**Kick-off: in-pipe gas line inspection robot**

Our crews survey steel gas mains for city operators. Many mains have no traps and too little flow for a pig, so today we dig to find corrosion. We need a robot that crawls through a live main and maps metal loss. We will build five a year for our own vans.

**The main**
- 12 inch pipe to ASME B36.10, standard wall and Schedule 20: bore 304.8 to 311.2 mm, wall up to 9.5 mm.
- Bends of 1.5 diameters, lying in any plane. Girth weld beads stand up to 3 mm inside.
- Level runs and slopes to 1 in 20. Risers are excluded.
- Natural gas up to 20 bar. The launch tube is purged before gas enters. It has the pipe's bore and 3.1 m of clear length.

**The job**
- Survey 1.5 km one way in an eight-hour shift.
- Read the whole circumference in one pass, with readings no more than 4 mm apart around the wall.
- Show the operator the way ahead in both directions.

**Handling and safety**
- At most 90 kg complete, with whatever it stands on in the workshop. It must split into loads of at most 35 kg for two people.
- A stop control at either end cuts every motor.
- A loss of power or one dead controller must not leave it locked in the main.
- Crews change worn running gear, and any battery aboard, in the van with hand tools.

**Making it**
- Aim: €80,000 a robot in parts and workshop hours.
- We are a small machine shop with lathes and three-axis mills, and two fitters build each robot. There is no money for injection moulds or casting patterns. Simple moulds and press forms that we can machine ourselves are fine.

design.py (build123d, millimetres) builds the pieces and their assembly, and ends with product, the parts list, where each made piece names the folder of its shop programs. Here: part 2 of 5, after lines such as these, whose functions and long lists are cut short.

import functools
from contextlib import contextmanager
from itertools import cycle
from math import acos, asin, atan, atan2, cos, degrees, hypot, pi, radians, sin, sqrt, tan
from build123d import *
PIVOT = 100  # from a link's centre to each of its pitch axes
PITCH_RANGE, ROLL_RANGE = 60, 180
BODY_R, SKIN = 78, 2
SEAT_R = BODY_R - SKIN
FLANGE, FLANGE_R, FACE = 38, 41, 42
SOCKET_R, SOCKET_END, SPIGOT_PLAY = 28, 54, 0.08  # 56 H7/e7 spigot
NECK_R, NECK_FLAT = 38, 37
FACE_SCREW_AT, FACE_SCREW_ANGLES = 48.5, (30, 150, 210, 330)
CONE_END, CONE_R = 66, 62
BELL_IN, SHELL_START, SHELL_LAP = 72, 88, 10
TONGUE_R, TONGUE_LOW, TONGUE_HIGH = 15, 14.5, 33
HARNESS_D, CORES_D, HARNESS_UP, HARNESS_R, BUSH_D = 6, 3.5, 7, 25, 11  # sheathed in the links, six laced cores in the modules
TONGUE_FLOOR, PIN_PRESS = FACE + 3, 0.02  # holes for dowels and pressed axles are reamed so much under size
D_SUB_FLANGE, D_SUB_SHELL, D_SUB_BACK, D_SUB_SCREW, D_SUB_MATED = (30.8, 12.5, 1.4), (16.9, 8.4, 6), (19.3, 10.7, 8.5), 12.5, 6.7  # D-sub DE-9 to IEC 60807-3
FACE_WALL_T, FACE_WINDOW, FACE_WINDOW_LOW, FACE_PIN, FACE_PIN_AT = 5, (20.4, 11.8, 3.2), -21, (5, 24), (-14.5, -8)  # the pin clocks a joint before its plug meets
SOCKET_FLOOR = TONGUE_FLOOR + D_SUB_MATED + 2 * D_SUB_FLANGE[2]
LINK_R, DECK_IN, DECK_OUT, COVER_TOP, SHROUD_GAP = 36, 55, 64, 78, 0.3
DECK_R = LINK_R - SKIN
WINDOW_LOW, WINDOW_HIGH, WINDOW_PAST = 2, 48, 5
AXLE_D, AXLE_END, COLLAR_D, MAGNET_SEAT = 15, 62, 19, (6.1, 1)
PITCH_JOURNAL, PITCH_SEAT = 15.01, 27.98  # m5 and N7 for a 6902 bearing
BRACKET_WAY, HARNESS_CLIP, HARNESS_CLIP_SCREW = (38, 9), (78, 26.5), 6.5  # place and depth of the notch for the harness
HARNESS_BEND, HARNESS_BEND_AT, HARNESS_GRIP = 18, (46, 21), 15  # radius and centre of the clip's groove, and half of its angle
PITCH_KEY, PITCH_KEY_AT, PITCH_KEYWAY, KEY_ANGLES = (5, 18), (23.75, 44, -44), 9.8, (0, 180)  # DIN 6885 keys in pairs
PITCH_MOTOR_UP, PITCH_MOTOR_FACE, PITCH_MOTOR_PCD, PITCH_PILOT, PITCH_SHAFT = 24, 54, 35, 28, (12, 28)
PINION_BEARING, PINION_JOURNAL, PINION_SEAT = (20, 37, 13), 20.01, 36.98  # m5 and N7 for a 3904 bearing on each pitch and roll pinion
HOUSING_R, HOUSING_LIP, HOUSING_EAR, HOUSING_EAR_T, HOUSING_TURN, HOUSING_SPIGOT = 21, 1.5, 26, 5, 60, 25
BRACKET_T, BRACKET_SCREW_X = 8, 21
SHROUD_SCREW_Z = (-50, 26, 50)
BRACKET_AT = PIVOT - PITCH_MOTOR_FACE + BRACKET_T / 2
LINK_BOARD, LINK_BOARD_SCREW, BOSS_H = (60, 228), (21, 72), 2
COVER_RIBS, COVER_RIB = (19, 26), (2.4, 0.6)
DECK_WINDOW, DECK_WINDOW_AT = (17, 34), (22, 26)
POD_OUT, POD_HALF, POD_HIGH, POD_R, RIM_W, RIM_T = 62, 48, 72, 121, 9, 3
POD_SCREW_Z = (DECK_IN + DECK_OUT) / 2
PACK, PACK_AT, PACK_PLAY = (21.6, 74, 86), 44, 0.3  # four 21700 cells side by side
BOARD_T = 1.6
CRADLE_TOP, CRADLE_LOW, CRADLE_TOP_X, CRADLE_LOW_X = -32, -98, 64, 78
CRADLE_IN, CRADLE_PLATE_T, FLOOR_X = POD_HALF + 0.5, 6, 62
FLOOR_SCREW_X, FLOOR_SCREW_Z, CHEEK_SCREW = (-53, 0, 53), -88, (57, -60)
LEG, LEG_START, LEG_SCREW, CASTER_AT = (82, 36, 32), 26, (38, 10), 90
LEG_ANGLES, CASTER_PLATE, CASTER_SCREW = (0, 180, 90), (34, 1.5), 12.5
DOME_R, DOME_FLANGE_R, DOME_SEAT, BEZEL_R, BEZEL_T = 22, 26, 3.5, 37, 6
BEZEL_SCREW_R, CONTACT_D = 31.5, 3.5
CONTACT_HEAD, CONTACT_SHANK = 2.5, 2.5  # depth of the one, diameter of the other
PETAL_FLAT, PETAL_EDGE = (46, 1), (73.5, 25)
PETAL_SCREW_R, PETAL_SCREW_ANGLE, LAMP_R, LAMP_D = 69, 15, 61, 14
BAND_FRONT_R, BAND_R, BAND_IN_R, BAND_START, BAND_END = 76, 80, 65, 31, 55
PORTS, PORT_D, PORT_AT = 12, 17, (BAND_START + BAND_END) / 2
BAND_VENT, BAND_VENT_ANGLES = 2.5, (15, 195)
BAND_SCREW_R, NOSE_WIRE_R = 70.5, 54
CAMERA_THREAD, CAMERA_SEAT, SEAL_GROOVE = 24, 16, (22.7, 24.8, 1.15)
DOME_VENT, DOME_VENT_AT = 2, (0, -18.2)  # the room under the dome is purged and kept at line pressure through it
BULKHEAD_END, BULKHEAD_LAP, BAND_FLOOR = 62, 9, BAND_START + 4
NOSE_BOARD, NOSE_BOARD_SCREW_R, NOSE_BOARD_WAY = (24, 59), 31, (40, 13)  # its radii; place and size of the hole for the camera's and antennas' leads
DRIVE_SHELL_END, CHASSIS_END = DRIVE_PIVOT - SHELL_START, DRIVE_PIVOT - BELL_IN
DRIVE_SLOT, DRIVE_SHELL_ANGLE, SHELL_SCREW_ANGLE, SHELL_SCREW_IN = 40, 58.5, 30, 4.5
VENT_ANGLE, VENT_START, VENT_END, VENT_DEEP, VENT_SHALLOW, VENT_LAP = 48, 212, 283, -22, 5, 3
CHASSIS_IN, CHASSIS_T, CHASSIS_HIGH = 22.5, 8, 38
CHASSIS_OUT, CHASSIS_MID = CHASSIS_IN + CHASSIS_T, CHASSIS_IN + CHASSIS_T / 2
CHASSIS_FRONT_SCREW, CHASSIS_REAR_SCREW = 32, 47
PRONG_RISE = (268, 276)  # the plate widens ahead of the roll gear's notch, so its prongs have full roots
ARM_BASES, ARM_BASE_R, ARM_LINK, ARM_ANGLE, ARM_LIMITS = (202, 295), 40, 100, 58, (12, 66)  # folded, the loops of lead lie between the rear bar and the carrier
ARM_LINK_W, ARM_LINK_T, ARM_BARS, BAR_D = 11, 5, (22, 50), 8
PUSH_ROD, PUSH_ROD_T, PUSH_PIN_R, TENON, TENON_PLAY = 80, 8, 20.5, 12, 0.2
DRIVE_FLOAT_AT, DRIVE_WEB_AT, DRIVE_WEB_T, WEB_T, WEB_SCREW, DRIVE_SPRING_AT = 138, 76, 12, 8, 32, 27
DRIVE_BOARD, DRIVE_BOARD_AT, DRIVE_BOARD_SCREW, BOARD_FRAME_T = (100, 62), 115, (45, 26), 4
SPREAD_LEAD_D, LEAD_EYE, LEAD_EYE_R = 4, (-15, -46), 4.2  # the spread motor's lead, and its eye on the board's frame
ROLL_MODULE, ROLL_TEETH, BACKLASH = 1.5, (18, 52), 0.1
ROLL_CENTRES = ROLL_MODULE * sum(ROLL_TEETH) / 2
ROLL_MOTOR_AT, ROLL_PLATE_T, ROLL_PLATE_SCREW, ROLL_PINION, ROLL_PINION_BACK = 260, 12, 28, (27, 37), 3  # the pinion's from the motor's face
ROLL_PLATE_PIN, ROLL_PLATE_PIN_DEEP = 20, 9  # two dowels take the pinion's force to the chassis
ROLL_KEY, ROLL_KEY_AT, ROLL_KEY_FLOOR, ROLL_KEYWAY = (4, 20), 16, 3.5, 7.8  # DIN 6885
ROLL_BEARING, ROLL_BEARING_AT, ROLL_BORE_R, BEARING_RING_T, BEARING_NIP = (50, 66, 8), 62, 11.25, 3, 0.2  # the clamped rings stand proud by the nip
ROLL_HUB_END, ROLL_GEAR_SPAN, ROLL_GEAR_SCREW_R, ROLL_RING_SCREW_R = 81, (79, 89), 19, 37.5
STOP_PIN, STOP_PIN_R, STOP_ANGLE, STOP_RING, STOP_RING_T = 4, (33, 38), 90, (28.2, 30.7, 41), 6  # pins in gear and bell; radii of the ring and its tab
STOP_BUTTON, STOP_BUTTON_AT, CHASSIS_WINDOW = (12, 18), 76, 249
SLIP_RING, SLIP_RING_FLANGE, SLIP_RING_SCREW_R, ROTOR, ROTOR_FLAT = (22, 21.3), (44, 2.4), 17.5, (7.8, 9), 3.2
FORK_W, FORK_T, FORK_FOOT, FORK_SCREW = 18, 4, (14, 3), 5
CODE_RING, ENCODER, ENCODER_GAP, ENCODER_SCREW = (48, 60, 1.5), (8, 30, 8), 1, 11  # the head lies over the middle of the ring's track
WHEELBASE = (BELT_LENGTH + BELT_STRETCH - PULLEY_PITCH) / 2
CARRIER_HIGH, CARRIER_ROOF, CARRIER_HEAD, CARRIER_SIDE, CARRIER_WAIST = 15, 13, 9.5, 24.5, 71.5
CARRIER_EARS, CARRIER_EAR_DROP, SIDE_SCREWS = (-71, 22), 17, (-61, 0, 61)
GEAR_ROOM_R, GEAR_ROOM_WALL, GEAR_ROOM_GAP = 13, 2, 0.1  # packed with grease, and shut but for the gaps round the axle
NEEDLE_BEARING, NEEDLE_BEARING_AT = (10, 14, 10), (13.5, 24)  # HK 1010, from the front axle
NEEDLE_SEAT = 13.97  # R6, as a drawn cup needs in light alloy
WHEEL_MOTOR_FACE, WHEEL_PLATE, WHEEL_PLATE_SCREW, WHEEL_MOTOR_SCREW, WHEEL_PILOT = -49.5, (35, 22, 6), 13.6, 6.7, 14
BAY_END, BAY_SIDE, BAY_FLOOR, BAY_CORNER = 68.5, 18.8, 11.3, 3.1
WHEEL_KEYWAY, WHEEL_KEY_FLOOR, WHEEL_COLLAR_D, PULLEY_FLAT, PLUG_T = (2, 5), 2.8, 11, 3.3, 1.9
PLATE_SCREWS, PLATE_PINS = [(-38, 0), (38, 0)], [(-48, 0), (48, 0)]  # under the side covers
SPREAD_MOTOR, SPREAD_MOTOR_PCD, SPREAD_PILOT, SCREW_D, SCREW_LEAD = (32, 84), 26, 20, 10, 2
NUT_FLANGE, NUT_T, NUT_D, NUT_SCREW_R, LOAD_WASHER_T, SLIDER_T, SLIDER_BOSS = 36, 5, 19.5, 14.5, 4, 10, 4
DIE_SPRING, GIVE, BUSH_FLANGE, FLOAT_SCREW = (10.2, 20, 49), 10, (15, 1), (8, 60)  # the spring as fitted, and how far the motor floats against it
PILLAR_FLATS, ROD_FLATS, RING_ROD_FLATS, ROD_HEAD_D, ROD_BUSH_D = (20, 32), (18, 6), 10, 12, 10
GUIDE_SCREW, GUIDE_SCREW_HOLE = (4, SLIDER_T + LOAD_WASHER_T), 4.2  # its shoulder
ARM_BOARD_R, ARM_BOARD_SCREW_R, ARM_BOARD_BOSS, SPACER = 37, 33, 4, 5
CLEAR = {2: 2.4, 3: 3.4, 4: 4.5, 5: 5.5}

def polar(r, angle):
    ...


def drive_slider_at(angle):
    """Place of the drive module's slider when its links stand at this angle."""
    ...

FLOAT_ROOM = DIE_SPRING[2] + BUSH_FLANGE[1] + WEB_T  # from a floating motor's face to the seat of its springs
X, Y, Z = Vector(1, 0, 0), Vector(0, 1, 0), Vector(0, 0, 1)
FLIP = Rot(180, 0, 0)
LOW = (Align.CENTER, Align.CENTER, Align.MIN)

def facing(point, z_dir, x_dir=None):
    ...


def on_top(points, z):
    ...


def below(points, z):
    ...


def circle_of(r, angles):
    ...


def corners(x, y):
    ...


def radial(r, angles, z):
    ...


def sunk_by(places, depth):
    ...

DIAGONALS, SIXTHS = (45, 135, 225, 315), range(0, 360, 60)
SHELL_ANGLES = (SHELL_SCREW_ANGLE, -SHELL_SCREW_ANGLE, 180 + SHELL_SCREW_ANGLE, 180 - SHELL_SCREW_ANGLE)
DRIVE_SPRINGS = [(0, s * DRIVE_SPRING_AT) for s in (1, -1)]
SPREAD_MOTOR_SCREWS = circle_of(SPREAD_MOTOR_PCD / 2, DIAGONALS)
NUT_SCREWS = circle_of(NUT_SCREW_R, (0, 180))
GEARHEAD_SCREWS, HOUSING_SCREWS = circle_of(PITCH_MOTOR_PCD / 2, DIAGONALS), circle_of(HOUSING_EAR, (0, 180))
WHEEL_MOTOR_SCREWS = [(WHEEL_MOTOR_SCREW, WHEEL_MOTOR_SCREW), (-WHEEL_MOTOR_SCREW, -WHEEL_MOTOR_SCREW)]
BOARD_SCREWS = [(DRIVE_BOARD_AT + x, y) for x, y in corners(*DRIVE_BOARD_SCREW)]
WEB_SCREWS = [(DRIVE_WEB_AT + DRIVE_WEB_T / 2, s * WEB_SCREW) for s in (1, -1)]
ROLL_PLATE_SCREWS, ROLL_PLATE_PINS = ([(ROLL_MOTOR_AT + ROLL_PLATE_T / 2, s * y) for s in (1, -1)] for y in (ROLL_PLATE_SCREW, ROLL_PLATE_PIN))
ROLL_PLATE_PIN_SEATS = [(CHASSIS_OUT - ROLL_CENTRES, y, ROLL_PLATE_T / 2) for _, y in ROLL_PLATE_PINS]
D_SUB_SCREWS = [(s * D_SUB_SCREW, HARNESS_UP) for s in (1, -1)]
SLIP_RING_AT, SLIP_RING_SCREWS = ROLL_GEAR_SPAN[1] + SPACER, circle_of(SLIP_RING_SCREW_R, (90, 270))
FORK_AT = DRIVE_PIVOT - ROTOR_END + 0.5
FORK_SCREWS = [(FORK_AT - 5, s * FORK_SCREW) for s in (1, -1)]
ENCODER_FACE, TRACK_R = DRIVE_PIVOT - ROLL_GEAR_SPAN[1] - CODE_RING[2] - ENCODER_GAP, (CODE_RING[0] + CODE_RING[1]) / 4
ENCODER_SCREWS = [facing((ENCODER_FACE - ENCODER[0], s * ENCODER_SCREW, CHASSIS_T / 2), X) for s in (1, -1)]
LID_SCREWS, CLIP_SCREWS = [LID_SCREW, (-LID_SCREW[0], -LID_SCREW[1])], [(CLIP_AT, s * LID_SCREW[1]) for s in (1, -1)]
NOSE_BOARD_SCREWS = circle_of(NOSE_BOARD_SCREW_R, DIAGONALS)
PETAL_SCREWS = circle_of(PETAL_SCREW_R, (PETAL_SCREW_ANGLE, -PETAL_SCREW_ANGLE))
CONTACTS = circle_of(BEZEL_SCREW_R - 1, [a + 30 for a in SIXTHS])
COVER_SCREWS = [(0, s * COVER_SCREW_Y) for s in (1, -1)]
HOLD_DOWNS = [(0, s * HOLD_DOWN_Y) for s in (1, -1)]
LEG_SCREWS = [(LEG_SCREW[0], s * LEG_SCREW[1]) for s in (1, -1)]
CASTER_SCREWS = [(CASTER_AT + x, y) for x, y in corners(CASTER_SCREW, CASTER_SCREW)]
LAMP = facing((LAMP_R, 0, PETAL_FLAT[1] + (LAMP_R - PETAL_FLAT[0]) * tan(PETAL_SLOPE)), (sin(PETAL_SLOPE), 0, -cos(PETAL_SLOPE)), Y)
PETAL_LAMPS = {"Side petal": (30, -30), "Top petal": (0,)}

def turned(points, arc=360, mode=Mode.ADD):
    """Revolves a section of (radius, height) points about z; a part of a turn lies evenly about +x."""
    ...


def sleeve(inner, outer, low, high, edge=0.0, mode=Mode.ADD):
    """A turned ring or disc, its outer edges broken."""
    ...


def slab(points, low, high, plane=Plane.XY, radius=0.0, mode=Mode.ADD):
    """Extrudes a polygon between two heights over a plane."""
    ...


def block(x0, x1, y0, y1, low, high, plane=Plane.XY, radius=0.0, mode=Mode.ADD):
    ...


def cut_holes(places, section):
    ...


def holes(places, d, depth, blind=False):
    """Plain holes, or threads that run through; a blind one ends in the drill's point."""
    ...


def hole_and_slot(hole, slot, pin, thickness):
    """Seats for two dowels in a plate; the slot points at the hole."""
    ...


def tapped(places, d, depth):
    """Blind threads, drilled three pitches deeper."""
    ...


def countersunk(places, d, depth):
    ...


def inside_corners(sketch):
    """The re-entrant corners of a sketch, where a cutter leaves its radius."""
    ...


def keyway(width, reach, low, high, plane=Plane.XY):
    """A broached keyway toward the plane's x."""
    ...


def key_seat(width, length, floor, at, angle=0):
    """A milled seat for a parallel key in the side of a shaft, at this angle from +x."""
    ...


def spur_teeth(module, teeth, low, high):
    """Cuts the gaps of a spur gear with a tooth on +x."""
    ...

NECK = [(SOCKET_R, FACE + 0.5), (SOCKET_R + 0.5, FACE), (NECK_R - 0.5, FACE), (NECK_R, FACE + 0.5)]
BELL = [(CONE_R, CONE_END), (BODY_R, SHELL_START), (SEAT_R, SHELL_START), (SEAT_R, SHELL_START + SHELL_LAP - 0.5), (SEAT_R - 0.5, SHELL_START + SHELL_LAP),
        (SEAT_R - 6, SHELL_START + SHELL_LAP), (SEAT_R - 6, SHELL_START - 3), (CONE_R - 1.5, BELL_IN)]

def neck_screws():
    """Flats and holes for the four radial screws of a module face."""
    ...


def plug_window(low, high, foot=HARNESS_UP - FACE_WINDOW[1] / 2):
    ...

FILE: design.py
def socket_wall():
    """A bell's wall for the harness socket, which comes out through the long window and is screwed on from the front."""
    back = SOCKET_FLOOR + FACE_WALL_T
    sleeve(0, SOCKET_R + 1, SOCKET_FLOOR, back)
    plug_window(SOCKET_FLOOR, back, FACE_WINDOW_LOW)
    holes(below(D_SUB_SCREWS, SOCKET_FLOOR), 3, FACE_WALL_T)
    holes(below([FACE_PIN_AT], SOCKET_FLOOR), FACE_PIN[0] + 0.2, FACE_WALL_T)


def make_tongue():
    """Joins a module to a link's pitch axle"""
    spigot, across = SOCKET_R - SPIGOT_PLAY / 2, Plane((0, 0, 0), x_dir=Z, z_dir=Y)
    with BuildPart() as tongue:
        turned([(0, FLANGE), (FLANGE_R, FLANGE), (FLANGE_R, FACE), (spigot, FACE), (spigot, SOCKET_END - 0.5), (spigot - 0.5, SOCKET_END), (20, SOCKET_END), (20, TONGUE_FLOOR), (0, TONGUE_FLOOR)])
        with BuildSketch(across.offset(TONGUE_LOW)):
            Circle(TONGUE_R)
            Rectangle(FLANGE, 2 * TONGUE_R, align=(Align.MIN, Align.CENTER))
            Circle((AXLE_D - PIN_PRESS) / 2, mode=Mode.SUBTRACT)
        extrude(amount=TONGUE_HIGH - TONGUE_LOW)
        for way in (Z, -Z):
            keyway(PITCH_KEY[0], PITCH_KEYWAY, TONGUE_LOW, TONGUE_HIGH, Plane((0, 0, 0), x_dir=way, z_dir=Y))
        plug_window(FLANGE, TONGUE_FLOOR)
        holes(on_top(D_SUB_SCREWS, TONGUE_FLOOR), 3, TONGUE_FLOOR - FLANGE)
        holes(on_top([FACE_PIN_AT], TONGUE_FLOOR), FACE_PIN[0] - PIN_PRESS, TONGUE_FLOOR - FLANGE)
        holes(radial(SOCKET_R, FACE_SCREW_ANGLES, FACE_SCREW_AT), 5, 9)
    return tongue.part


def make_bell_cover():
    with BuildPart() as cover:
        turned([(NECK_R + 0.3, FACE), (FLANGE_R + 1, FACE), (CONE_R, CONE_END - 0.3), (CONE_R - 3, CONE_END - 0.3), (49.5, SOCKET_END + 1), (NECK_R + 0.3, SOCKET_END + 1)])
        holes(radial(CONE_R, FACE_SCREW_ANGLES, FACE_SCREW_AT), 9, CONE_R - NECK_FLAT)
    return cover.part


# ---------------------------------------------------------------- steering link
def make_deck():
    """Top and bottom alike"""
    seat = PITCH_SEAT / 2
    with BuildPart() as deck:
        with BuildSketch(Plane.XY.offset(DECK_IN)):
            SlotCenterToCenter(2 * PIVOT, 2 * DECK_R, rotation=90)
            with Locations(*corners(*DECK_WINDOW_AT)):
                RectangleRounded(*DECK_WINDOW, 4.5, mode=Mode.SUBTRACT)
        extrude(amount=DECK_OUT - DECK_IN)
        with Locations(*on_top(corners(*LINK_BOARD_SCREW), DECK_OUT)):
            Cylinder(3.2, BOSS_H, align=LOW)
        cut_holes(below([(0, PIVOT), (0, -PIVOT)], DECK_IN), [(0, 0), (seat + 0.3, 0), (seat, -0.3), (seat, -7), (12, -7), (12, -10), (0, -10)])
        countersunk(on_top(corners(BRACKET_SCREW_X, BRACKET_AT), DECK_OUT), 4, 10)
        holes(on_top(corners(*LINK_BOARD_SCREW), DECK_OUT + BOSS_H), 3, 12)
        holes(on_top(COVER_SCREWS + HOLD_DOWNS, DECK_OUT), 4, 10)
        tapped([facing((s * DECK_R, 0, POD_SCREW_Z), X * s) for s in (1, -1)], 4, 9)
    return deck.part


def gearhead_seat(place, thickness):
    """Holes for a 42 mm gearmotor under a plate and the pinion's housing on it; the place is on its upper face."""
    holes([place], HOUSING_SPIGOT, thickness)
    holes([place * Pos(0, 0, -thickness) * FLIP], PITCH_PILOT, 2.5)
    countersunk([place * Pos(x, y) for x, y in GEARHEAD_SCREWS], 4, thickness)


def make_motor_bracket():
    """Carries one pitch gearmotor and lets the other's tail through"""
    seat = Pos(0, PITCH_MOTOR_UP, BRACKET_T)
    with BuildPart() as bracket:
        with BuildSketch():
            Rectangle(2 * DECK_R, 2 * DECK_IN)
            with Locations(*corners(DECK_R, BRACKET_WAY[0])):
                SlotOverall(2 * BRACKET_WAY[1], BRACKET_WAY[1], mode=Mode.SUBTRACT)
        extrude(amount=BRACKET_T)
        gearhead_seat(seat, BRACKET_T)
        holes([seat * Rot(0, 0, HOUSING_TURN) * Pos(x, y) for x, y in HOUSING_SCREWS], 4, BRACKET_T)
        holes([Pos(0, -PITCH_MOTOR_UP, BRACKET_T)], 43, BRACKET_T)
        tapped([facing((x, y, BRACKET_T / 2), (0, y, 0)) for x, y in corners(BRACKET_SCREW_X, DECK_IN)], 4, 8.5)
        tapped([facing((x, y, BRACKET_T / 2), (x, 0, 0)) for z in SHROUD_SCREW_Z[1:] for x, y in corners(DECK_R, z)], 3, 7)
    return bracket.part


def make_pinion_housing():
    """Holds a pitch or roll pinion's bearing; its spigot's bore is in line with the gearmotor's pilot"""
    top, spigot = HOUSING_LIP + PINION_BEARING[2], HOUSING_SPIGOT / 2 - 0.02
    with BuildPart() as housing:
        with BuildSketch() as outline:
            Circle(HOUSING_R)
            SlotCenterToCenter(2 * HOUSING_EAR, 11)
            fillet(inside_corners(outline.sketch_local), 4.2)
        extrude(amount=HOUSING_EAR_T)
        sleeve(0, HOUSING_R, HOUSING_EAR_T, top)
        turned([(0, 0), (spigot, 0), (spigot, -2.5), (spigot - 0.5, -3), (0, -3)])
        cut_holes([Pos(0, 0, top)], [(0, 0), (PINION_SEAT / 2 + 0.4, 0), (PINION_SEAT / 2, -0.4), (PINION_SEAT / 2, HOUSING_LIP - top), (16, HOUSING_LIP - top), (16, 1 - top), (10.5, 1 - top), (10.5, -top - 3), (0, -top - 3)])
        holes(on_top(HOUSING_SCREWS, HOUSING_EAR_T), CLEAR[4], HOUSING_EAR_T)
    return housing.part


def make_pitch_axle():
    r, collar = PITCH_JOURNAL / 2, COLLAR_D / 2
    with BuildPart() as axle:
        sleeve(0, r, -AXLE_END, AXLE_END, 0.5)
        sleeve(0, collar, -TONGUE_HIGH, TONGUE_LOW)
        for at in PITCH_KEY_AT:
            for angle in KEY_ANGLES:
                key_seat(*PITCH_KEY, AXLE_D / 2 - 3, at, angle)
        holes([Pos(0, 0, AXLE_END)], *MAGNET_SEAT)
    return axle.part


def make_axle_spacer():
    with BuildPart() as spacer:
        sleeve(AXLE_D / 2 + 0.1, COLLAR_D / 2, 0, DECK_IN - TONGUE_HIGH, 0.3)
    return spacer.part


SHROUD_SCREWS = [facing((LINK_R, s * BRACKET_AT, z), X) for s in (1, -1) for z in SHROUD_SCREW_Z]
HARNESS_CLIP_SCREWS = [facing((LINK_R, -HARNESS_CLIP[0], HARNESS_CLIP[1] + s * HARNESS_CLIP_SCREW), X) for s in (1, -1)]
POD_SCREWS = [facing((LINK_R + 3, 0, s * POD_SCREW_Z), X) for s in (1, -1)]
WINDOW_CORNER = 4


def make_link_shroud():
    back, c = PIVOT - WINDOW_PAST, WINDOW_CORNER
    window = [(back + c, WINDOW_LOW), (2 * PIVOT, WINDOW_LOW), (2 * PIVOT, WINDOW_HIGH), (back + c, WINDOW_HIGH), (back, WINDOW_HIGH - c), (back, WINDOW_LOW + c)]
    with BuildPart() as shroud:
        with BuildSketch():
            SlotCenterToCenter(2 * PIVOT, 2 * LINK_R, rotation=90)
            SlotCenterToCenter(2 * PIVOT, 2 * DECK_R, rotation=90, mode=Mode.SUBTRACT)
        extrude(amount=DECK_OUT, both=True)
        split(bisect_by=Plane.YZ.offset(SHROUD_GAP))
        for end in (1, -1):
            slab([(end * y, z) for y, z in window], 0, LINK_R, Plane.YZ, mode=Mode.SUBTRACT)
        countersunk(SHROUD_SCREWS, 3, SKIN)
        holes(POD_SCREWS, CLEAR[4], 6)
        holes(HARNESS_CLIP_SCREWS, CLEAR[3], SKIN)
        block(-PACK[1] / 2 - 1, PACK[1] / 2 + 1, -PACK[2] / 2, PACK[2] / 2, 0, LINK_R, Plane.YZ, 3, Mode.SUBTRACT)  # the pack reaches through
    return shroud.part


def on_bend(r, angle):
    """A place along the link and its height, round the centre of the harness's bend."""
    return tuple(centre + off for centre, off in zip(HARNESS_BEND_AT, polar(r, angle)))


def make_harness_clip():
    """Grips the harness against the shroud and turns it downward, so that only a wide, hanging bight follows the pitch joint"""
    y, top = HARNESS_CLIP[0], HARNESS_CLIP[1] + HARNESS_CLIP_SCREW + 3.5
    inner, outer = ([on_bend(HARNESS_BEND + s * 5.5, a) for a in (HARNESS_GRIP, -HARNESS_GRIP)] for s in (-1, 1))
    outline = [outer[0], *inner, outer[1], (y + 4, outer[1][1]), (y + 4, top), (y - 4, top)]
    with BuildPart() as clip:
        slab([(-u, v) for u, v in outline], DECK_R - 8.5, DECK_R, Plane.YZ, 1)
        with BuildSketch(Plane.XY.offset(HARNESS_BEND_AT[1])):
            with Locations((DECK_R, -HARNESS_BEND_AT[0] - HARNESS_BEND)):
                SlotOverall(2 * HARNESS_D, HARNESS_D)
        revolve(axis=Axis((0, -HARNESS_BEND_AT[0], HARNESS_BEND_AT[1]), X), mode=Mode.SUBTRACT)
        holes(HARNESS_CLIP_SCREWS, 2.3, 11)
    return clip.part


def make_link_cover(hold_downs=()):
    with BuildPart() as cover:
        with BuildSketch(Plane.XY.offset(DECK_OUT)):
            SlotCenterToCenter(2 * PIVOT, 2 * LINK_R, rotation=90)
        extrude(amount=COVER_TOP - DECK_OUT)
        fillet(cover.edges().group_by(Axis.Z)[-1], 7)
        offset(amount=-SKIN, openings=cover.faces().sort_by(Axis.Z)[0])
        with Locations(*on_top([*COVER_SCREWS, *hold_downs], DECK_OUT)):
            Cylinder(5.5, COVER_TOP - DECK_OUT - 1, align=LOW)
        countersunk(on_top(COVER_SCREWS, COVER_TOP), 4, 15)
        if not hold_downs:
            with BuildSketch(Plane.XY.offset(COVER_TOP)):
                with Locations(*[(s * x, 0) for x in COVER_RIBS for s in (1, -1)]):
                    SlotCenterToCenter(2 * PIVOT, COVER_RIB[0], rotation=90)
            extrude(amount=COVER_RIB[1])
        if hold_downs:
            holes(on_top(hold_downs, COVER_TOP), CLEAR[4], 15)
    return cover.part


def pod_section(inset=0.0):
    with BuildSketch(Plane.XZ) as section:
        with Locations((POD_OUT - POD_R, 0)):
            Circle(POD_R - inset)
        with Locations((LINK_R, 0)):
            Rectangle(POD_OUT, 2 * POD_HIGH, align=(Align.MIN, Align.CENTER), mode=Mode.INTERSECT)
    return section.sketch


def make_pod():
    """The pack is bedded in it, and the two are changed as one."""
    thick, long, high = (size + 2 * PACK_PLAY for size in PACK)
    with BuildPart() as pod:
        extrude(pod_section(), POD_HALF - RIM_W, both=True)
        extrude(pod_section(RIM_T), POD_HALF, both=True)
        with BuildSketch(Plane.XZ):  # room for the pack
            with Locations((PACK_AT - PACK_PLAY, 0)):
                SlotOverall(high, thick, rotation=90)
            with Locations((PACK_AT - PACK_PLAY, 0)):
                Rectangle(thick, high, align=(Align.MAX, Align.CENTER))
        extrude(amount=long / 2, both=True, mode=Mode.SUBTRACT)
        for side in (1, -1):
            block(-PACK[1] / 2, PACK[1] / 2, side * (high / 2 + 2), side * 55.2, LINK_R, LINK_R + 9, Plane.YZ, 3, Mode.SUBTRACT)
        holes(POD_SCREWS, CLEAR[4], 5)
        holes(sunk_by(POD_SCREWS, -12), 7.6, 12)
    return pod.part


def make_pod_rim():
    with BuildPart() as rim:
        extrude(pod_section(), RIM_W)
        with Locations(Pos(POD_OUT - POD_R, 0, 0) * Rot(90, 0, 0)):
            Cylinder(POD_R - RIM_T + 0.05, RIM_W, align=LOW, mode=Mode.SUBTRACT)
            add(Solid.revolve(Face(Wire.make_polygon([(POD_R + 1, 0, RIM_W - 4), (POD_R + 1, 0, RIM_W + 1), (POD_R - 2, 0, RIM_W + 1)])), 360, Axis.Z), mode=Mode.SUBTRACT)
        split(bisect_by=Plane.YZ.offset(LINK_R + 1.2))
    return rim.part


def make_link_board():
    with BuildPart() as board:
        with BuildSketch():
            RectangleRounded(*LINK_BOARD, 20)
            with Locations(*corners(*LINK_BOARD_SCREW)):
                Circle(1.6, mode=Mode.SUBTRACT)
            with Locations(*COVER_SCREWS):
                Circle(6, mode=Mode.SUBTRACT)
        extrude(amount=BOARD_T)
    return board.part


# ---------------------------------------------------------------- cradle
FLOOR_SCREWS = [facing((x, CRADLE_IN, FLOOR_SCREW_Z), Y) for x in FLOOR_SCREW_X]


def make_cradle_floor():
    with BuildPart() as floor:
        block(-FLOOR_X, FLOOR_X, -CRADLE_IN, CRADLE_IN, CRADLE_LOW, -COVER_TOP)
        for side in (1, -1):  # lightening
            block(side * 8, side * 31, -30, 30, CRADLE_LOW + 3, -COVER_TOP, radius=6.5, mode=Mode.SUBTRACT)
            block(side * 45, side * 58, -30, 30, CRADLE_LOW + 3, -COVER_TOP, radius=6, mode=Mode.SUBTRACT)
        holes(below(HOLD_DOWNS, CRADLE_LOW), CLEAR[4], 20)
        tapped([Rot(0, 0, a) * p for a in LEG_ANGLES for p in below(LEG_SCREWS, CRADLE_LOW)], 5, 10)
        tapped([Rot(0, 0, a) * p for a in (0, 180) for p in FLOOR_SCREWS], 4, 8)
    return floor.part


def make_cradle_cheek():
    with BuildPart() as cheek:
        slab([(LINK_R + 1, CRADLE_TOP), (CRADLE_TOP_X, CRADLE_TOP), (CRADLE_LOW_X, CRADLE_LOW), (FLOOR_X, CRADLE_LOW), (FLOOR_X, -COVER_TOP), (LINK_R + 1, -COVER_TOP)], -CRADLE_IN, CRADLE_IN, Plane.XZ)
        extrude(pod_section(-0.5), CRADLE_IN, both=True, mode=Mode.SUBTRACT)
        holes([facing((CHEEK_SCREW[0], s * CRADLE_IN, CHEEK_SCREW[1]), Y * s) for s in (1, -1)], 2.7, 13)
    return cheek.part


def make_cradle_plate():
    half = [(CRADLE_LOW_X, CRADLE_LOW), (CRADLE_TOP_X, CRADLE_TOP), (LINK_R + 0.5, CRADLE_TOP), (LINK_R + 0.5, -COVER_TOP - 0.3)]
    with BuildPart() as plate:
        with BuildSketch() as outline:
            Polygon(*half, *[(-x, y) for x, y in half[::-1]], align=None)
            fillet(inside_corners(outline.sketch_local), 6)
        extrude(amount=CRADLE_PLATE_T)
        holes(on_top([(x, FLOOR_SCREW_Z) for x in FLOOR_SCREW_X] + [(s * CHEEK_SCREW[0], CHEEK_SCREW[1]) for s in (1, -1)], CRADLE_PLATE_T), CLEAR[4], CRADLE_PLATE_T)
    return plate.part


def make_cradle_leg():
    with BuildPart() as leg:
        block(LEG_START, LEG_START + LEG[0], -LEG[1] / 2, LEG[1] / 2, 0, LEG[2], radius=1)
        block(46, 72, -14, 14, 0, LEG[2] - 4, radius=6.5, mode=Mode.SUBTRACT)  # lightening
        holes(below(LEG_SCREWS, 0), CLEAR[5], LEG[2])
        tapped(below(CASTER_SCREWS, 0), 4, 11.5)
    return leg.part


# ---------------------------------------------------------------- nose
BAND_SCREWS = circle_of(BAND_SCREW_R, DIAGONALS)
NOSE_BOARD_PLACE = Pos(0, 0, BAND_FLOOR + SPACER)
PORT_ANGLES = range(0, 360, 360 // PORTS)
BAND_SLOPE = degrees(atan2(BAND_R - BAND_FRONT_R, BAND_END - BAND_START))
PORT_PLACES = [p * Rot(0, BAND_SLOPE, 0) for p in radial((BAND_FRONT_R + BAND_R) / 2, PORT_ANGLES, PORT_AT)]

def make_nose_band():
    turret = BEZEL_R - 0.2
    with BuildPart() as band:
        turned([(CAMERA_THREAD / 2, BEZEL_T), (turret, BEZEL_T), (turret, BAND_START), (BAND_FRONT_R, BAND_START), (BAND_R, BAND_END),
                (BAND_IN_R + 0.5, BAND_END), (BAND_IN_R, BAND_END - 0.5), (BAND_IN_R, BAND_FLOOR), (26, BAND_FLOOR), (26, CAMERA_SEAT), (CAMERA_THREAD / 2, CAMERA_SEAT)])
        sleeve(*SEAL_GROOVE[:2], BEZEL_T, BEZEL_T + SEAL_GROOVE[2], mode=Mode.SUBTRACT)  # O-ring groove
        holes(below([DOME_VENT_AT], BEZEL_T), DOME_VENT, CAMERA_SEAT - BEZEL_T)
        holes(PORT_PLACES, PORT_D, 16)
        tapped(below(circle_of(BEZEL_SCREW_R, SIXTHS), BEZEL_T), 3, 7.5)
        holes(below(CONTACTS, BEZEL_T), 4.5, BAND_START)
        holes(below(circle_of(NOSE_WIRE_R, (0, 180)), BAND_START), 11, 4)
        tapped([Rot(0, 0, a) * p for a in range(0, 360, 90) for p in below(PETAL_SCREWS, BAND_START)], 3, 9.5)
        holes([p * Rot(0, BAND_SLOPE, 0) for p in radial((BAND_FRONT_R + BAND_R) / 2, BAND_VENT_ANGLES, PORT_AT)], BAND_VENT, 16)
        tapped(on_top(NOSE_BOARD_SCREWS, BAND_FLOOR), 3, 7)
        tapped(on_top(BAND_SCREWS, BAND_END), 4, 10.5)
    return band.part


def make_bezel():
    with BuildPart() as bezel:
        turned([(DOME_R + 0.3, 1.5), (DOME_R + 1.8, 0), (BEZEL_R - 1, 0), (BEZEL_R, 1), (BEZEL_R, BEZEL_T), (DOME_FLANGE_R + 0.2, BEZEL_T), (DOME_FLANGE_R + 0.2, DOME_SEAT), (DOME_R + 0.3, DOME_SEAT)])
        countersunk(below(circle_of(BEZEL_SCREW_R, SIXTHS), 0), 3, BEZEL_T)
        holes(below(CONTACTS, 0), CONTACT_D, CONTACT_HEAD, blind=True)
        holes(below(CONTACTS, 0), CONTACT_SHANK, BEZEL_T)
    return bezel.part


def make_charge_contact():
    """Its head takes the charger's push."""
    head, r = CONTACT_D / 2 - 0.05, CONTACT_SHANK / 2 + 0.04
    with BuildPart() as contact:
        seat = [(x, CONTACT_HEAD + 0.6 * (CONTACT_D / 2 - x)) for x in (head, r)]
        turned([(0, 0), (head - 0.3, 0), (head, 0.3), *seat, (r, BEZEL_T + 0.8), (r - 0.2, BEZEL_T + 1), (0, BEZEL_T + 1)])
    return contact.part


def make_petal(name):
    inner, foot = BEZEL_R + 0.3, PETAL_SCREW_R - 5
    lamps = [Rot(0, 0, a) * LAMP for a in PETAL_LAMPS[name]]
    with BuildPart() as petal:
        with BuildSketch(Plane.XZ.rotated((0, 0, -44.7))) as section:
            Polygon((inner, PETAL_FLAT[1]), PETAL_FLAT, PETAL_EDGE, (BAND_FRONT_R - 0.5, BAND_START), (foot, BAND_START), (foot, 20.5), (PETAL_FLAT[0] - 1, 3.5), (inner, 3.5), align=None)
            fillet([v for v in section.vertices() if abs(v.X - PETAL_FLAT[0]) < 0.01], 12)
            fillet([v for v in section.vertices() if abs(v.X - PETAL_EDGE[0]) < 0.01], 8)
        revolve(axis=Axis.Z, revolution_arc=89.4)
        with Locations(*sunk_by(lamps, 8)):
            Cylinder(LAMP_D / 2 + 1.6, 6.5, align=LOW)
        cut_holes(lamps, [(0, 1), (LAMP_D / 2 + 0.2, 1), (LAMP_D / 2 + 0.2, -6), (3, -6), (3, -9), (0, -9)])
        holes(below(PETAL_SCREWS, 0), 6.2, BAND_START - 4)
        holes(below(PETAL_SCREWS, 0), CLEAR[3], BAND_START)
        if name == "Side petal":  # antenna groove and its lead's way
            turned([(PETAL_SCREW_R - 1.1, 15), (PETAL_SCREW_R + 1.1, 15), (PETAL_SCREW_R + 1.1, 25), (PETAL_SCREW_R - 1.1, 25)], 21.4, Mode.SUBTRACT)
            block(foot - 1, PETAL_SCREW_R, -1.5, 1.5, 23, BAND_START, mode=Mode.SUBTRACT)
    return petal.part


def make_front_bulkhead():
    pilot, lap = BAND_IN_R - 0.03, BULKHEAD_END + BULKHEAD_LAP
    with BuildPart() as bulkhead:
        turned([(20, BAND_END), (pilot - 4, BAND_END), (pilot - 4, BAND_END - 3), (pilot - 0.5, BAND_END - 3), (pilot, BAND_END - 2.5), (pilot, BAND_END), (BODY_R + 1, BAND_END), (BODY_R + 1, BULKHEAD_END - 1),
                (BODY_R, BULKHEAD_END), (SEAT_R, BULKHEAD_END), (SEAT_R, lap - 0.5), (SEAT_R - 0.5, lap), (SEAT_R - 9, lap), (SEAT_R - 9, BULKHEAD_END), (20, BULKHEAD_END)])
        block(-DRIVE_SLOT, DRIVE_SLOT, -BAND_R, BAND_R, BULKHEAD_END, lap, mode=Mode.SUBTRACT)
        holes(below(circle_of(47, range(0, 360, 90)), BAND_END), 26, BULKHEAD_END - BAND_END)  # cable ways
        countersunk(below(corners(CHASSIS_MID, CHASSIS_FRONT_SCREW), BAND_END), 4, BULKHEAD_END - BAND_END)
        holes(below(BAND_SCREWS, BAND_END), CLEAR[4], lap - BAND_END)
        holes(radial(SEAT_R, SHELL_ANGLES, BULKHEAD_END + SHELL_SCREW_IN), 3, 10)
    return bulkhead.part


def make_nose_board():
    with BuildPart() as board:
        with BuildSketch():
            Circle(NOSE_BOARD[1])
            Circle(NOSE_BOARD[0], mode=Mode.SUBTRACT)
            with Locations((NOSE_BOARD_WAY[0], 0)):
                Circle(NOSE_BOARD_WAY[1] / 2, mode=Mode.SUBTRACT)
            with Locations(*NOSE_BOARD_SCREWS):
                Circle(1.6, mode=Mode.SUBTRACT)
        extrude(amount=BOARD_T)
    return board.part


# ---------------------------------------------------------------- drive module
DRIVE_SHELL_SCREWS = [p for z in (BULKHEAD_END + SHELL_SCREW_IN, DRIVE_SHELL_END - SHELL_SCREW_IN) for p in radial(BODY_R, SHELL_ANGLES[:2], z)]


def vent_outline(inset):
    """Along the shell and across it, seen square on; the side at the arm slot stays open."""
    slope = (VENT_SHALLOW - VENT_DEEP) / (VENT_END - VENT_START)
    lift = inset * hypot(1, slope)
    return [(VENT_START + inset, 20), (VENT_START + inset, VENT_DEEP + slope * inset + lift), (VENT_END - inset, VENT_SHALLOW - slope * inset + lift), (VENT_END - inset, 20)]


def vent_prism(points, side, mode):
    plane = Plane((0, 0, 0), x_dir=Z, z_dir=(*polar(1, side * VENT_ANGLE), 0))
    slab([(u, -side * v) for u, v in points], 60, 90, plane, mode=mode)


def make_drive_shell():
    with BuildPart() as shell:
        turned([(SEAT_R, BULKHEAD_END), (BODY_R, BULKHEAD_END), (BODY_R, DRIVE_SHELL_END), (SEAT_R, DRIVE_SHELL_END)], 2 * DRIVE_SHELL_ANGLE)
        for side in (1, -1):
            vent_prism(vent_outline(VENT_LAP), side, Mode.SUBTRACT)
        countersunk(DRIVE_SHELL_SCREWS, 3, 3)
    return shell.part


def make_vent(side):
    def layer(inner, outer, inset):
        with BuildPart() as skin:
            turned([(inner, VENT_START), (outer, VENT_START), (outer, VENT_END), (inner, VENT_END)], 2 * DRIVE_SHELL_ANGLE)
            vent_prism(vent_outline(inset), side, Mode.INTERSECT)
        return skin.part

    with BuildPart() as vent:
        add(layer(BODY_R + 0.05, BODY_R + 1.2, 0))
        add(layer(SEAT_R + 0.3, BODY_R + 0.05, VENT_LAP + 0.5))
        for k in range(6):
            v, start = 8 - 3.8 * k, VENT_START + 9
            end = VENT_END - 9 - 8.8 * k
            vent_prism([(start, v), (end - 4, v), (end, v + 1.4), (end, v + 2.4), (start, v + 2.4)], side, Mode.SUBTRACT)
    return vent.part


def make_chassis_plate():
    """Left and right alike"""
    notch, prong, seat = ENCODER_FACE, CHASSIS_REAR_SCREW + 5, ENCODER[1] / 2 + 4
    stroke = [drive_slider_at(a) + s * SLIDER_T / 2 for a, s in zip(ARM_LIMITS, (-1, 1))]
    half = [(BULKHEAD_END, CHASSIS_HIGH), (ARM_BASES[0] - 10, CHASSIS_HIGH), (ARM_BASES[0] - 3, ARM_BASE_R + 5), (ARM_BASES[0] + 4, ARM_BASE_R + 5), (ARM_BASES[0] + 11, CHASSIS_HIGH),
            (PRONG_RISE[0], CHASSIS_HIGH), (PRONG_RISE[1], prong), (CHASSIS_END, prong), (CHASSIS_END, 35.5), (notch, 35.5), (notch, seat), (notch - ENCODER[0], seat)]
    with BuildPart() as plate:
        with BuildSketch() as outline:
            Polygon(*half, *[(x, -y) for x, y in half[::-1]], align=None)
            fillet(inside_corners(outline.sketch_local), 3.5)
            with Locations((sum(stroke) / 2, 0)):  # the slider's guide; its ends are the stops
                Rectangle(stroke[1] - stroke[0], TENON + TENON_PLAY, mode=Mode.SUBTRACT)
            with Locations(*[(x, s * (TENON / 2 - 1.5)) for x in (stroke[0] + 1.5, stroke[1] - 1.5) for s in (1, -1)]):
                Circle(2.5, mode=Mode.SUBTRACT)
            for x, y, w, h in ((111, 0, 40, 54), (CHASSIS_WINDOW, 0, 20, 56), (197, 22, 52, 16), (197, -22, 52, 16)):
                with Locations((x, y)):
                    RectangleRounded(w, h, 6.5, mode=Mode.SUBTRACT)
        extrude(amount=CHASSIS_T)
        holes(on_top([(x, s * ARM_BASE_R) for x in ARM_BASES for s in (1, -1)], CHASSIS_T), 4, CHASSIS_T)
        holes(on_top(BOARD_SCREWS, CHASSIS_T), 3, CHASSIS_T)
        holes(on_top(ROLL_PLATE_SCREWS, CHASSIS_T), CLEAR[5], CHASSIS_T)
        hole_and_slot(*ROLL_PLATE_PINS, 5, CHASSIS_T)
        holes(on_top(FORK_SCREWS, CHASSIS_T), 3, CHASSIS_T)
        tapped(ENCODER_SCREWS, 3, 9)
        countersunk(on_top(WEB_SCREWS, CHASSIS_T), 4, CHASSIS_T)
        tapped([facing((BULKHEAD_END, s * CHASSIS_FRONT_SCREW, CHASSIS_T / 2), -X) for s in (1, -1)], 4, 10.5)
        tapped([facing((CHASSIS_END, s * CHASSIS_REAR_SCREW, CHASSIS_T / 2), X) for s in (1, -1)], 4, 11.5)
    return plate.part


def motor_seat(top):
    """Pilot and screw holes for a 32 mm gearmotor under a plate."""
    holes([Pos(0, 0, top)], SPREAD_PILOT, top)
    countersunk(on_top(SPREAD_MOTOR_SCREWS, top), 3, top)


def make_drive_web():
    """Seats the arms' two springs, and lets the spread motor through"""
    sunk = FLOAT_SCREW[1] - FLOAT_ROOM
    with BuildPart() as web:
        block(-CHASSIS_IN, CHASSIS_IN, -CHASSIS_HIGH, CHASSIS_HIGH, 0, DRIVE_WEB_T)
        holes([Pos(0, 0, DRIVE_WEB_T)], SPREAD_MOTOR[0] + 2, DRIVE_WEB_T)
        holes(on_top(DRIVE_SPRINGS, DRIVE_WEB_T), FLOAT_SCREW[0], sunk)
        holes(on_top(DRIVE_SPRINGS, DRIVE_WEB_T), 6, DRIVE_WEB_T)
        tapped([facing((x, y, DRIVE_WEB_T / 2), (x, 0, 0)) for x, y in corners(CHASSIS_IN, WEB_SCREW)], 4, 9.5)
    return web.part


def make_drive_float():
    """Carries the spread motor, and gives way with it against the springs"""
    with BuildPart() as plate:
        with BuildSketch() as outline:
            Circle(19)
            SlotCenterToCenter(2 * DRIVE_SPRING_AT, DIE_SPRING[1], rotation=90)
            fillet(inside_corners(outline.sketch_local), 6.5)
        extrude(amount=WEB_T)
        motor_seat(WEB_T)
        holes(on_top(DRIVE_SPRINGS, WEB_T), ROD_BUSH_D, WEB_T)
    return plate.part


def make_drive_slider():
    side, tenon, fork, top = CHASSIS_IN - 0.1, TENON / 2, PUSH_ROD_T / 2 + 0.2, PUSH_PIN_R + 5.5
    quarter = [(CHASSIS_OUT - 0.5, tenon), (side, tenon), (side, 13), (12, 16), (12, top), (fork, top), (fork, PUSH_PIN_R - 7.5)]
    half = quarter + [(-x, y) for x, y in quarter[::-1]]
    with BuildPart() as slider:
        with BuildSketch() as outline:
            Polygon(*half, *[(x, -y) for x, y in half[::-1]], align=None)
            fillet([v for v in inside_corners(outline.sketch_local) if abs(v.Y) > tenon + 1], 2.2)
            with Locations(*corners(side + 1.4, tenon + 1.4)):
                Circle(2.2, mode=Mode.SUBTRACT)
        extrude(amount=SLIDER_T)
        holes([Pos(0, 0, SLIDER_T)], SPREAD_PILOT, SLIDER_T)
        holes(on_top(NUT_SCREWS, SLIDER_T), GUIDE_SCREW_HOLE, SLIDER_T)
        holes([facing((12, s * PUSH_PIN_R, SLIDER_T / 2), X) for s in (1, -1)], 5 - PIN_PRESS, 24)
    return slider.part


def make_push_rod():
    with BuildPart() as rod:
        with BuildSketch() as outline:
            SlotCenterPoint((PUSH_ROD / 2, 0), (0, 0), 9)
            with Locations((PUSH_ROD, 0)):
                Circle(6.5)
            fillet(inside_corners(outline.sketch_local), 6)
        extrude(amount=PUSH_ROD_T)
        holes([Pos(0, 0, PUSH_ROD_T)], 5.03, PUSH_ROD_T)
        holes([Pos(PUSH_ROD, 0, PUSH_ROD_T)], BAR_D, PUSH_ROD_T)
    return rod.part


def make_arm_link(bar):
    with BuildPart() as link:
        with BuildSketch():
            SlotCenterPoint((ARM_LINK / 2, 0), (0, 0), ARM_LINK_W)
        extrude(amount=ARM_LINK_T)
        holes(on_top([(0, 0), (ARM_LINK, 0)], ARM_LINK_T), 5, ARM_LINK_T)
        holes([Pos(bar, 0, ARM_LINK_T)], 4.1, ARM_LINK_T)  # close on its screw, which takes the bar's push
    return link.part


def make_cross_bar(d, half):
    with BuildPart() as bar:
        sleeve(0, d / 2, -half, half, 0.4)
        tapped([Pos(0, 0, half), Pos(0, 0, -half) * FLIP], 4, 8.5)
    return bar.part


def make_board_frame():
    """The spread motor's lead snaps into its eye, which keeps it off the chassis plate's edge and the folded link"""
    x, y = LEAD_EYE
    with BuildPart() as frame:
        with BuildSketch():
            RectangleRounded(*DRIVE_BOARD, 3)
            with Locations(LEAD_EYE):
                Rectangle(2 * LEAD_EYE_R, -y, align=(Align.CENTER, Align.MIN))
            RectangleRounded(DRIVE_BOARD[0] - 6, DRIVE_BOARD[1] - 6, 3, mode=Mode.SUBTRACT)
        extrude(amount=1.5)
        with Locations(*corners(*DRIVE_BOARD_SCREW)):
            Cylinder(3.5, BOARD_FRAME_T, align=LOW)
        with Locations(LEAD_EYE):
            Cylinder(LEAD_EYE_R, BOARD_FRAME_T, align=LOW)
        holes(on_top(corners(*DRIVE_BOARD_SCREW), BOARD_FRAME_T), CLEAR[3], BOARD_FRAME_T)
        holes(on_top([LEAD_EYE], BOARD_FRAME_T), SPREAD_LEAD_D + 0.4, BOARD_FRAME_T)
        block(x, x + 2 * LEAD_EYE_R, y - 0.4 * SPREAD_LEAD_D, y + 0.4 * SPREAD_LEAD_D, 0, BOARD_FRAME_T, mode=Mode.SUBTRACT)
    return frame.part


def make_drive_board():
    with BuildPart() as board:
        with BuildSketch():
            RectangleRounded(*DRIVE_BOARD, 3)
            with Locations(*corners(*DRIVE_BOARD_SCREW)):
                Circle(1.6, mode=Mode.SUBTRACT)
        extrude(amount=BOARD_T)
    return board.part


# ---------------------------------------------------------------- roll joint
ROLL_RING_SCREWS = circle_of(ROLL_RING_SCREW_R, SIXTHS)
ROLL_GEAR_SCREWS = circle_of(ROLL_GEAR_SCREW_R, DIAGONALS)
ROLL_BEARING_END = ROLL_BEARING_AT + ROLL_BEARING[2]
ROLL_GEAR_PINS = circle_of(ROLL_GEAR_SCREW_R, (0, 180))
GEAR_STOP, BELL_STOP = (polar(r, STOP_ANGLE) for r in STOP_PIN_R)
STOP_HALF = [degrees(asin(STOP_PIN / 2 / r)) for r in STOP_PIN_R]  # what half a pin takes of the circle
STOP_TAB = 360 - ROLL_RANGE - sum(STOP_HALF)
STOP_TURN = 180 - STOP_TAB / 2 - STOP_HALF[1]
CONE_SLOPE = atan2(BODY_R - CONE_R, SHELL_START - CONE_END)
STOP_BUTTON_PLACE = facing((CONE_R + (STOP_BUTTON_AT - CONE_END) * tan(CONE_SLOPE), 0, STOP_BUTTON_AT), (cos(CONE_SLOPE), 0, -sin(CONE_SLOPE)))


def make_roll_bell():
    seat, face, pinion, lap = ROLL_BEARING[1] / 2, ROLL_BEARING_AT + BEARING_NIP, ROLL_CENTRES + ROLL_MODULE * (ROLL_TEETH[0] + 2) / 2 + 1, SHELL_START + SHELL_LAP
    with BuildPart() as bell:
        turned([(seat - 2.5, BELL_IN), (seat - 2.5, ROLL_BEARING_END), (seat, ROLL_BEARING_END), (seat, face + 0.5), (seat + 0.5, face), (42, face), (42, CONE_END), *BELL[:-1],
                (pinion, ROLL_GEAR_SPAN[0] - 0.5), BELL[-1]])
        block(-DRIVE_SLOT, DRIVE_SLOT, -BAND_R, BAND_R, BELL_IN, lap, mode=Mode.SUBTRACT)
        block(-BAND_R, 0, -16, 16, SHELL_START, lap, mode=Mode.SUBTRACT)  # room for the pinion's housing
        holes(below(ROLL_RING_SCREWS, face), 3, BELL_IN - face)
        holes(on_top([BELL_STOP], BELL_IN), STOP_PIN - PIN_PRESS, BELL_IN - face)
        holes([STOP_BUTTON_PLACE], STOP_BUTTON[0], 8)
        countersunk(below(corners(CHASSIS_MID, CHASSIS_REAR_SCREW), CONE_END), 4, BELL_IN - CONE_END)
        holes(radial(SEAT_R, SHELL_ANGLES, SHELL_START + SHELL_SCREW_IN), 3, 7)
    return bell.part


def make_stop_ring():
    """The gear's pin takes its tab along until that meets the bell's pin: so the roll ends after half a turn each way"""
    bore, ring, tab = STOP_RING
    with BuildPart() as stop:
        sleeve(bore, ring, 0, STOP_RING_T)
        turned([(bore, 0), (tab, 0), (tab, STOP_RING_T), (bore, STOP_RING_T)], STOP_TAB)
    return stop.part


def make_bearing_ring():
    """Clamps the roll bearing's outer ring"""
    with BuildPart() as ring:
        sleeve(ROLL_BEARING[1] / 2 - 2.5, 42, ROLL_BEARING_AT - BEARING_RING_T, ROLL_BEARING_AT)
        countersunk(below(ROLL_RING_SCREWS, ROLL_BEARING_AT - BEARING_RING_T), 3, 3)
    return ring.part


def make_roll_hub():
    journal, step = ROLL_BEARING[0] / 2 - 0.005, ROLL_BEARING_AT - 4
    with BuildPart() as hub:
        turned([*NECK, (NECK_R, step), (SOCKET_R, step), (SOCKET_R, ROLL_BEARING_AT), (journal, ROLL_BEARING_AT), (journal, ROLL_HUB_END - 0.5), (journal - 0.5, ROLL_HUB_END),
                (ROLL_BORE_R + 0.5, ROLL_HUB_END), (ROLL_BORE_R, ROLL_HUB_END - 0.5), (ROLL_BORE_R, ROLL_BEARING_AT), (0, ROLL_BEARING_AT), (0, SOCKET_FLOOR), (SOCKET_R, SOCKET_FLOOR)])
        neck_screws()
        plug_window(SOCKET_FLOOR, SOCKET_FLOOR + D_SUB_BACK[2] + 0.5)
        tapped(below(D_SUB_SCREWS, SOCKET_FLOOR), 3, 6)
        holes(below([FACE_PIN_AT], SOCKET_FLOOR), FACE_PIN[0] + 0.2, 8.5, blind=True)
        tapped(on_top(ROLL_GEAR_SCREWS, ROLL_HUB_END), 4, 10)
        holes(on_top(ROLL_GEAR_PINS, ROLL_HUB_END), 5 - PIN_PRESS, 12, blind=True)
    return hub.part


def make_rotor_fork():
    """Keeps the slip ring's rotor with the chassis by its flat, and lets it float"""
    (long, thick), back = FORK_FOOT, FORK_AT + FORK_T
    rotor = Plane((FORK_AT, 0, -CHASSIS_IN), x_dir=-Z, z_dir=X)
    with BuildPart() as fork:
        block(back - long, back, -FORK_W / 2, FORK_W / 2, -thick, 0)
        with BuildSketch(rotor):
            Circle(ROTOR[0] / 2 + 3)
            Polygon((0, ROTOR[0] / 2 + 3), (-CHASSIS_IN, FORK_W / 2), (-CHASSIS_IN, -FORK_W / 2), (0, -ROTOR[0] / 2 - 3), align=None)
        extrude(amount=FORK_T)
        with BuildSketch(rotor):
            Circle(ROTOR[0] / 2 + 0.2)
            with Locations((ROTOR_FLAT + 0.2, 0)):
                Rectangle(ROTOR[0], ROTOR[0], align=(Align.MIN, Align.CENTER), mode=Mode.SUBTRACT)
        extrude(amount=FORK_T, mode=Mode.SUBTRACT)
        holes(on_top(FORK_SCREWS, 0), CLEAR[3], thick)
    return fork.part


def make_roll_gear():
    """Its boss clamps the bearing's inner ring, and two dowels take its torque"""
    floor = ROLL_HUB_END + BEARING_NIP
    with BuildPart() as gear:
        sleeve(0, ROLL_MODULE * (ROLL_TEETH[1] + 2) / 2, *ROLL_GEAR_SPAN)
        sleeve(0, SOCKET_R, ROLL_BEARING_END, ROLL_GEAR_SPAN[0])
        sleeve(0, ROLL_BEARING[0] / 2 + 0.01, ROLL_BEARING_END, floor, mode=Mode.SUBTRACT)
        sleeve(0, ROLL_BORE_R, floor, ROLL_GEAR_SPAN[1], mode=Mode.SUBTRACT)
        countersunk(on_top(ROLL_GEAR_SCREWS, ROLL_GEAR_SPAN[1]), 4, ROLL_GEAR_SPAN[1] - floor)
        holes(on_top(ROLL_GEAR_PINS, ROLL_GEAR_SPAN[1]), 5.03, ROLL_GEAR_SPAN[1] - floor)
        holes(on_top(SLIP_RING_SCREWS, ROLL_GEAR_SPAN[1]), 3, ROLL_GEAR_SPAN[1] - floor)
        holes(on_top([GEAR_STOP], ROLL_GEAR_SPAN[1]), STOP_PIN + 0.03, ROLL_GEAR_SPAN[1] - ROLL_GEAR_SPAN[0])
        spur_teeth(ROLL_MODULE, ROLL_TEETH[1], *ROLL_GEAR_SPAN)
    return gear.part


def make_roll_pinion():
    """Its hub runs in a bearing of its own, so the gearhead takes torque alone"""
    shoulder = ROLL_PLATE_T + HOUSING_LIP + PINION_BEARING[2]
    with BuildPart() as pinion:
        sleeve(0, ROLL_MODULE * (ROLL_TEETH[0] + 2) / 2, *ROLL_PINION)
        sleeve(0, 11.5, shoulder, ROLL_PINION[0])
        sleeve(0, PINION_JOURNAL / 2, ROLL_PINION_BACK, shoulder)
        holes([Pos(0, 0, ROLL_PINION[1])], PITCH_SHAFT[0], ROLL_PINION[1])
        keyway(ROLL_KEY[0], ROLL_KEYWAY, 0, ROLL_PINION[1])
        spur_teeth(ROLL_MODULE, ROLL_TEETH[0], *ROLL_PINION)
    return pinion.part


def make_roll_motor_plate():
    foot, half, seat = CHASSIS_OUT - ROLL_CENTRES, ROLL_PLATE_SCREW + 5, Pos(0, 0, ROLL_PLATE_T)
    with BuildPart() as plate:
        slab([(foot, -half), (6, -half), (19, -17), (19, 17), (6, half), (foot, half)], 0, ROLL_PLATE_T)
        gearhead_seat(seat, ROLL_PLATE_T)
        holes([seat * Rot(0, 0, 90) * Pos(x, y) for x, y in HOUSING_SCREWS], 4, ROLL_PLATE_T)
        tapped([facing((foot, s * ROLL_PLATE_SCREW, ROLL_PLATE_T / 2), -X) for s in (1, -1)], 5, 13)
        holes([facing(at, -X) for at in ROLL_PLATE_PIN_SEATS], 5 - PIN_PRESS, ROLL_PLATE_PIN_DEEP + 2, blind=True)
    return plate.part


# ---------------------------------------------------------------- wheel carrier
AXLES = [(-WHEELBASE / 2, 0), (WHEELBASE / 2, 0)]
LID = facing((0, -CARRIER_HIGH, 0), -Y, X)
WHEEL_MOTOR = facing((WHEEL_MOTOR_FACE, 0, 0), -X, Z)
BAY_START = WHEEL_MOTOR_FACE - WHEEL_PLATE[2]
WHEEL_PLATE_SCREWS = [facing((-CARRIER_WAIST, 0, s * WHEEL_PLATE_SCREW), -X) for s in (1, -1)]

def make_carrier_body():
    """Its roof lies low enough to clear a weld bead of 4 mm."""
    end, (front, rear) = WHEELBASE / 2 + CARRIER_HIGH, on_top(AXLES, CARRIER_HEAD)
    with BuildPart() as body:
        for s in (1, -1):
            half = [(s * CARRIER_WAIST, CARRIER_ROOF), (s * (CARRIER_WAIST + 8), CARRIER_HIGH), (s * (end - 6.5), CARRIER_HIGH), (s * end, 8.5)]
            slab(half + [(x, -y) for x, y in half[:0:-1]] + [(s * CARRIER_WAIST, -CARRIER_HIGH)], -CARRIER_HEAD, CARRIER_HEAD)
        block(-CARRIER_WAIST, CARRIER_WAIST, -CARRIER_HIGH, CARRIER_ROOF, -CARRIER_SIDE, CARRIER_SIDE)
        holes([front], 2 * GEAR_ROOM_R, 2 * CARRIER_HEAD - GEAR_ROOM_WALL)
        holes([front], WHEEL_COLLAR_D + 2 * GEAR_ROOM_GAP, 2 * CARRIER_HEAD)
        holes([rear], WHEEL_COLLAR_D + 1, 2 * CARRIER_HEAD)
        block(BAY_START, BAY_END, -BAY_SIDE, BAY_SIDE, -CARRIER_HIGH - BAY_FLOOR, 0, Plane(LID), BAY_CORNER, Mode.SUBTRACT)  # motor bay
        holes([facing((-end, 0, 0), -X)], NEEDLE_SEAT, end + BAY_START)
        countersunk(WHEEL_PLATE_SCREWS, 3, CARRIER_WAIST + BAY_START)
        for places, d in (([(x, 0) for x in SIDE_SCREWS[1:]] + PLATE_SCREWS, 3), (PLATE_PINS, 3 - PIN_PRESS)):
            holes(on_top(places, CARRIER_SIDE) + below(places, -CARRIER_SIDE), d, CARRIER_SIDE - BAY_SIDE)
        tapped(on_top([(SIDE_SCREWS[0], 0)], CARRIER_SIDE) + below([(SIDE_SCREWS[0], 0)], -CARRIER_SIDE), 3, 6.5)
        tapped([LID * Pos(x, y) for x, y in LID_SCREWS + CLIP_SCREWS], 3, 6.5)
    return body.part


def make_wheel_motor_plate():
    """Centres the wheel motor in the bore of the pinion's bearings"""
    wide, high, thick = WHEEL_PLATE
    spigot = NEEDLE_SEAT / 2 - 0.02
    with BuildPart() as plate:
        block(-wide / 2, wide / 2, -high / 2, high / 2, 0, thick - 1)
        block(BAY_CORNER - BAY_SIDE, BAY_SIDE - BAY_CORNER, -high / 2, high / 2, 0, thick)  # clear of the bay's corners
        sleeve(0, spigot, thick, thick + 1.5)
        holes([FLIP], WHEEL_PILOT, 2.2)
        holes([FLIP], NEEDLE_BEARING[0] + 0.6, thick + 1.5)
        holes(on_top(WHEEL_MOTOR_SCREWS, thick), CLEAR[2], thick)
        holes(on_top(WHEEL_MOTOR_SCREWS, thick), 4.2, 2.2)
        holes(on_top(circle_of(WHEEL_PLATE_SCREW, (0, 180)), thick), 3, thick)
    return plate.part


def press_disc(inner, outer, thick):
    """It lies under z = 0, with a lead-in below."""
    turned([(inner, -thick), (outer - 0.3, -thick), (outer, 0.3 - thick), (outer, 0), (inner, 0)])


def make_gear_cap():
    """Closes the bevel pair's room round the wheel's boss"""
    with BuildPart() as cap:
        press_disc(7 + GEAR_ROOM_GAP, GEAR_ROOM_R + 0.03, GEAR_ROOM_WALL)
    return cap.part
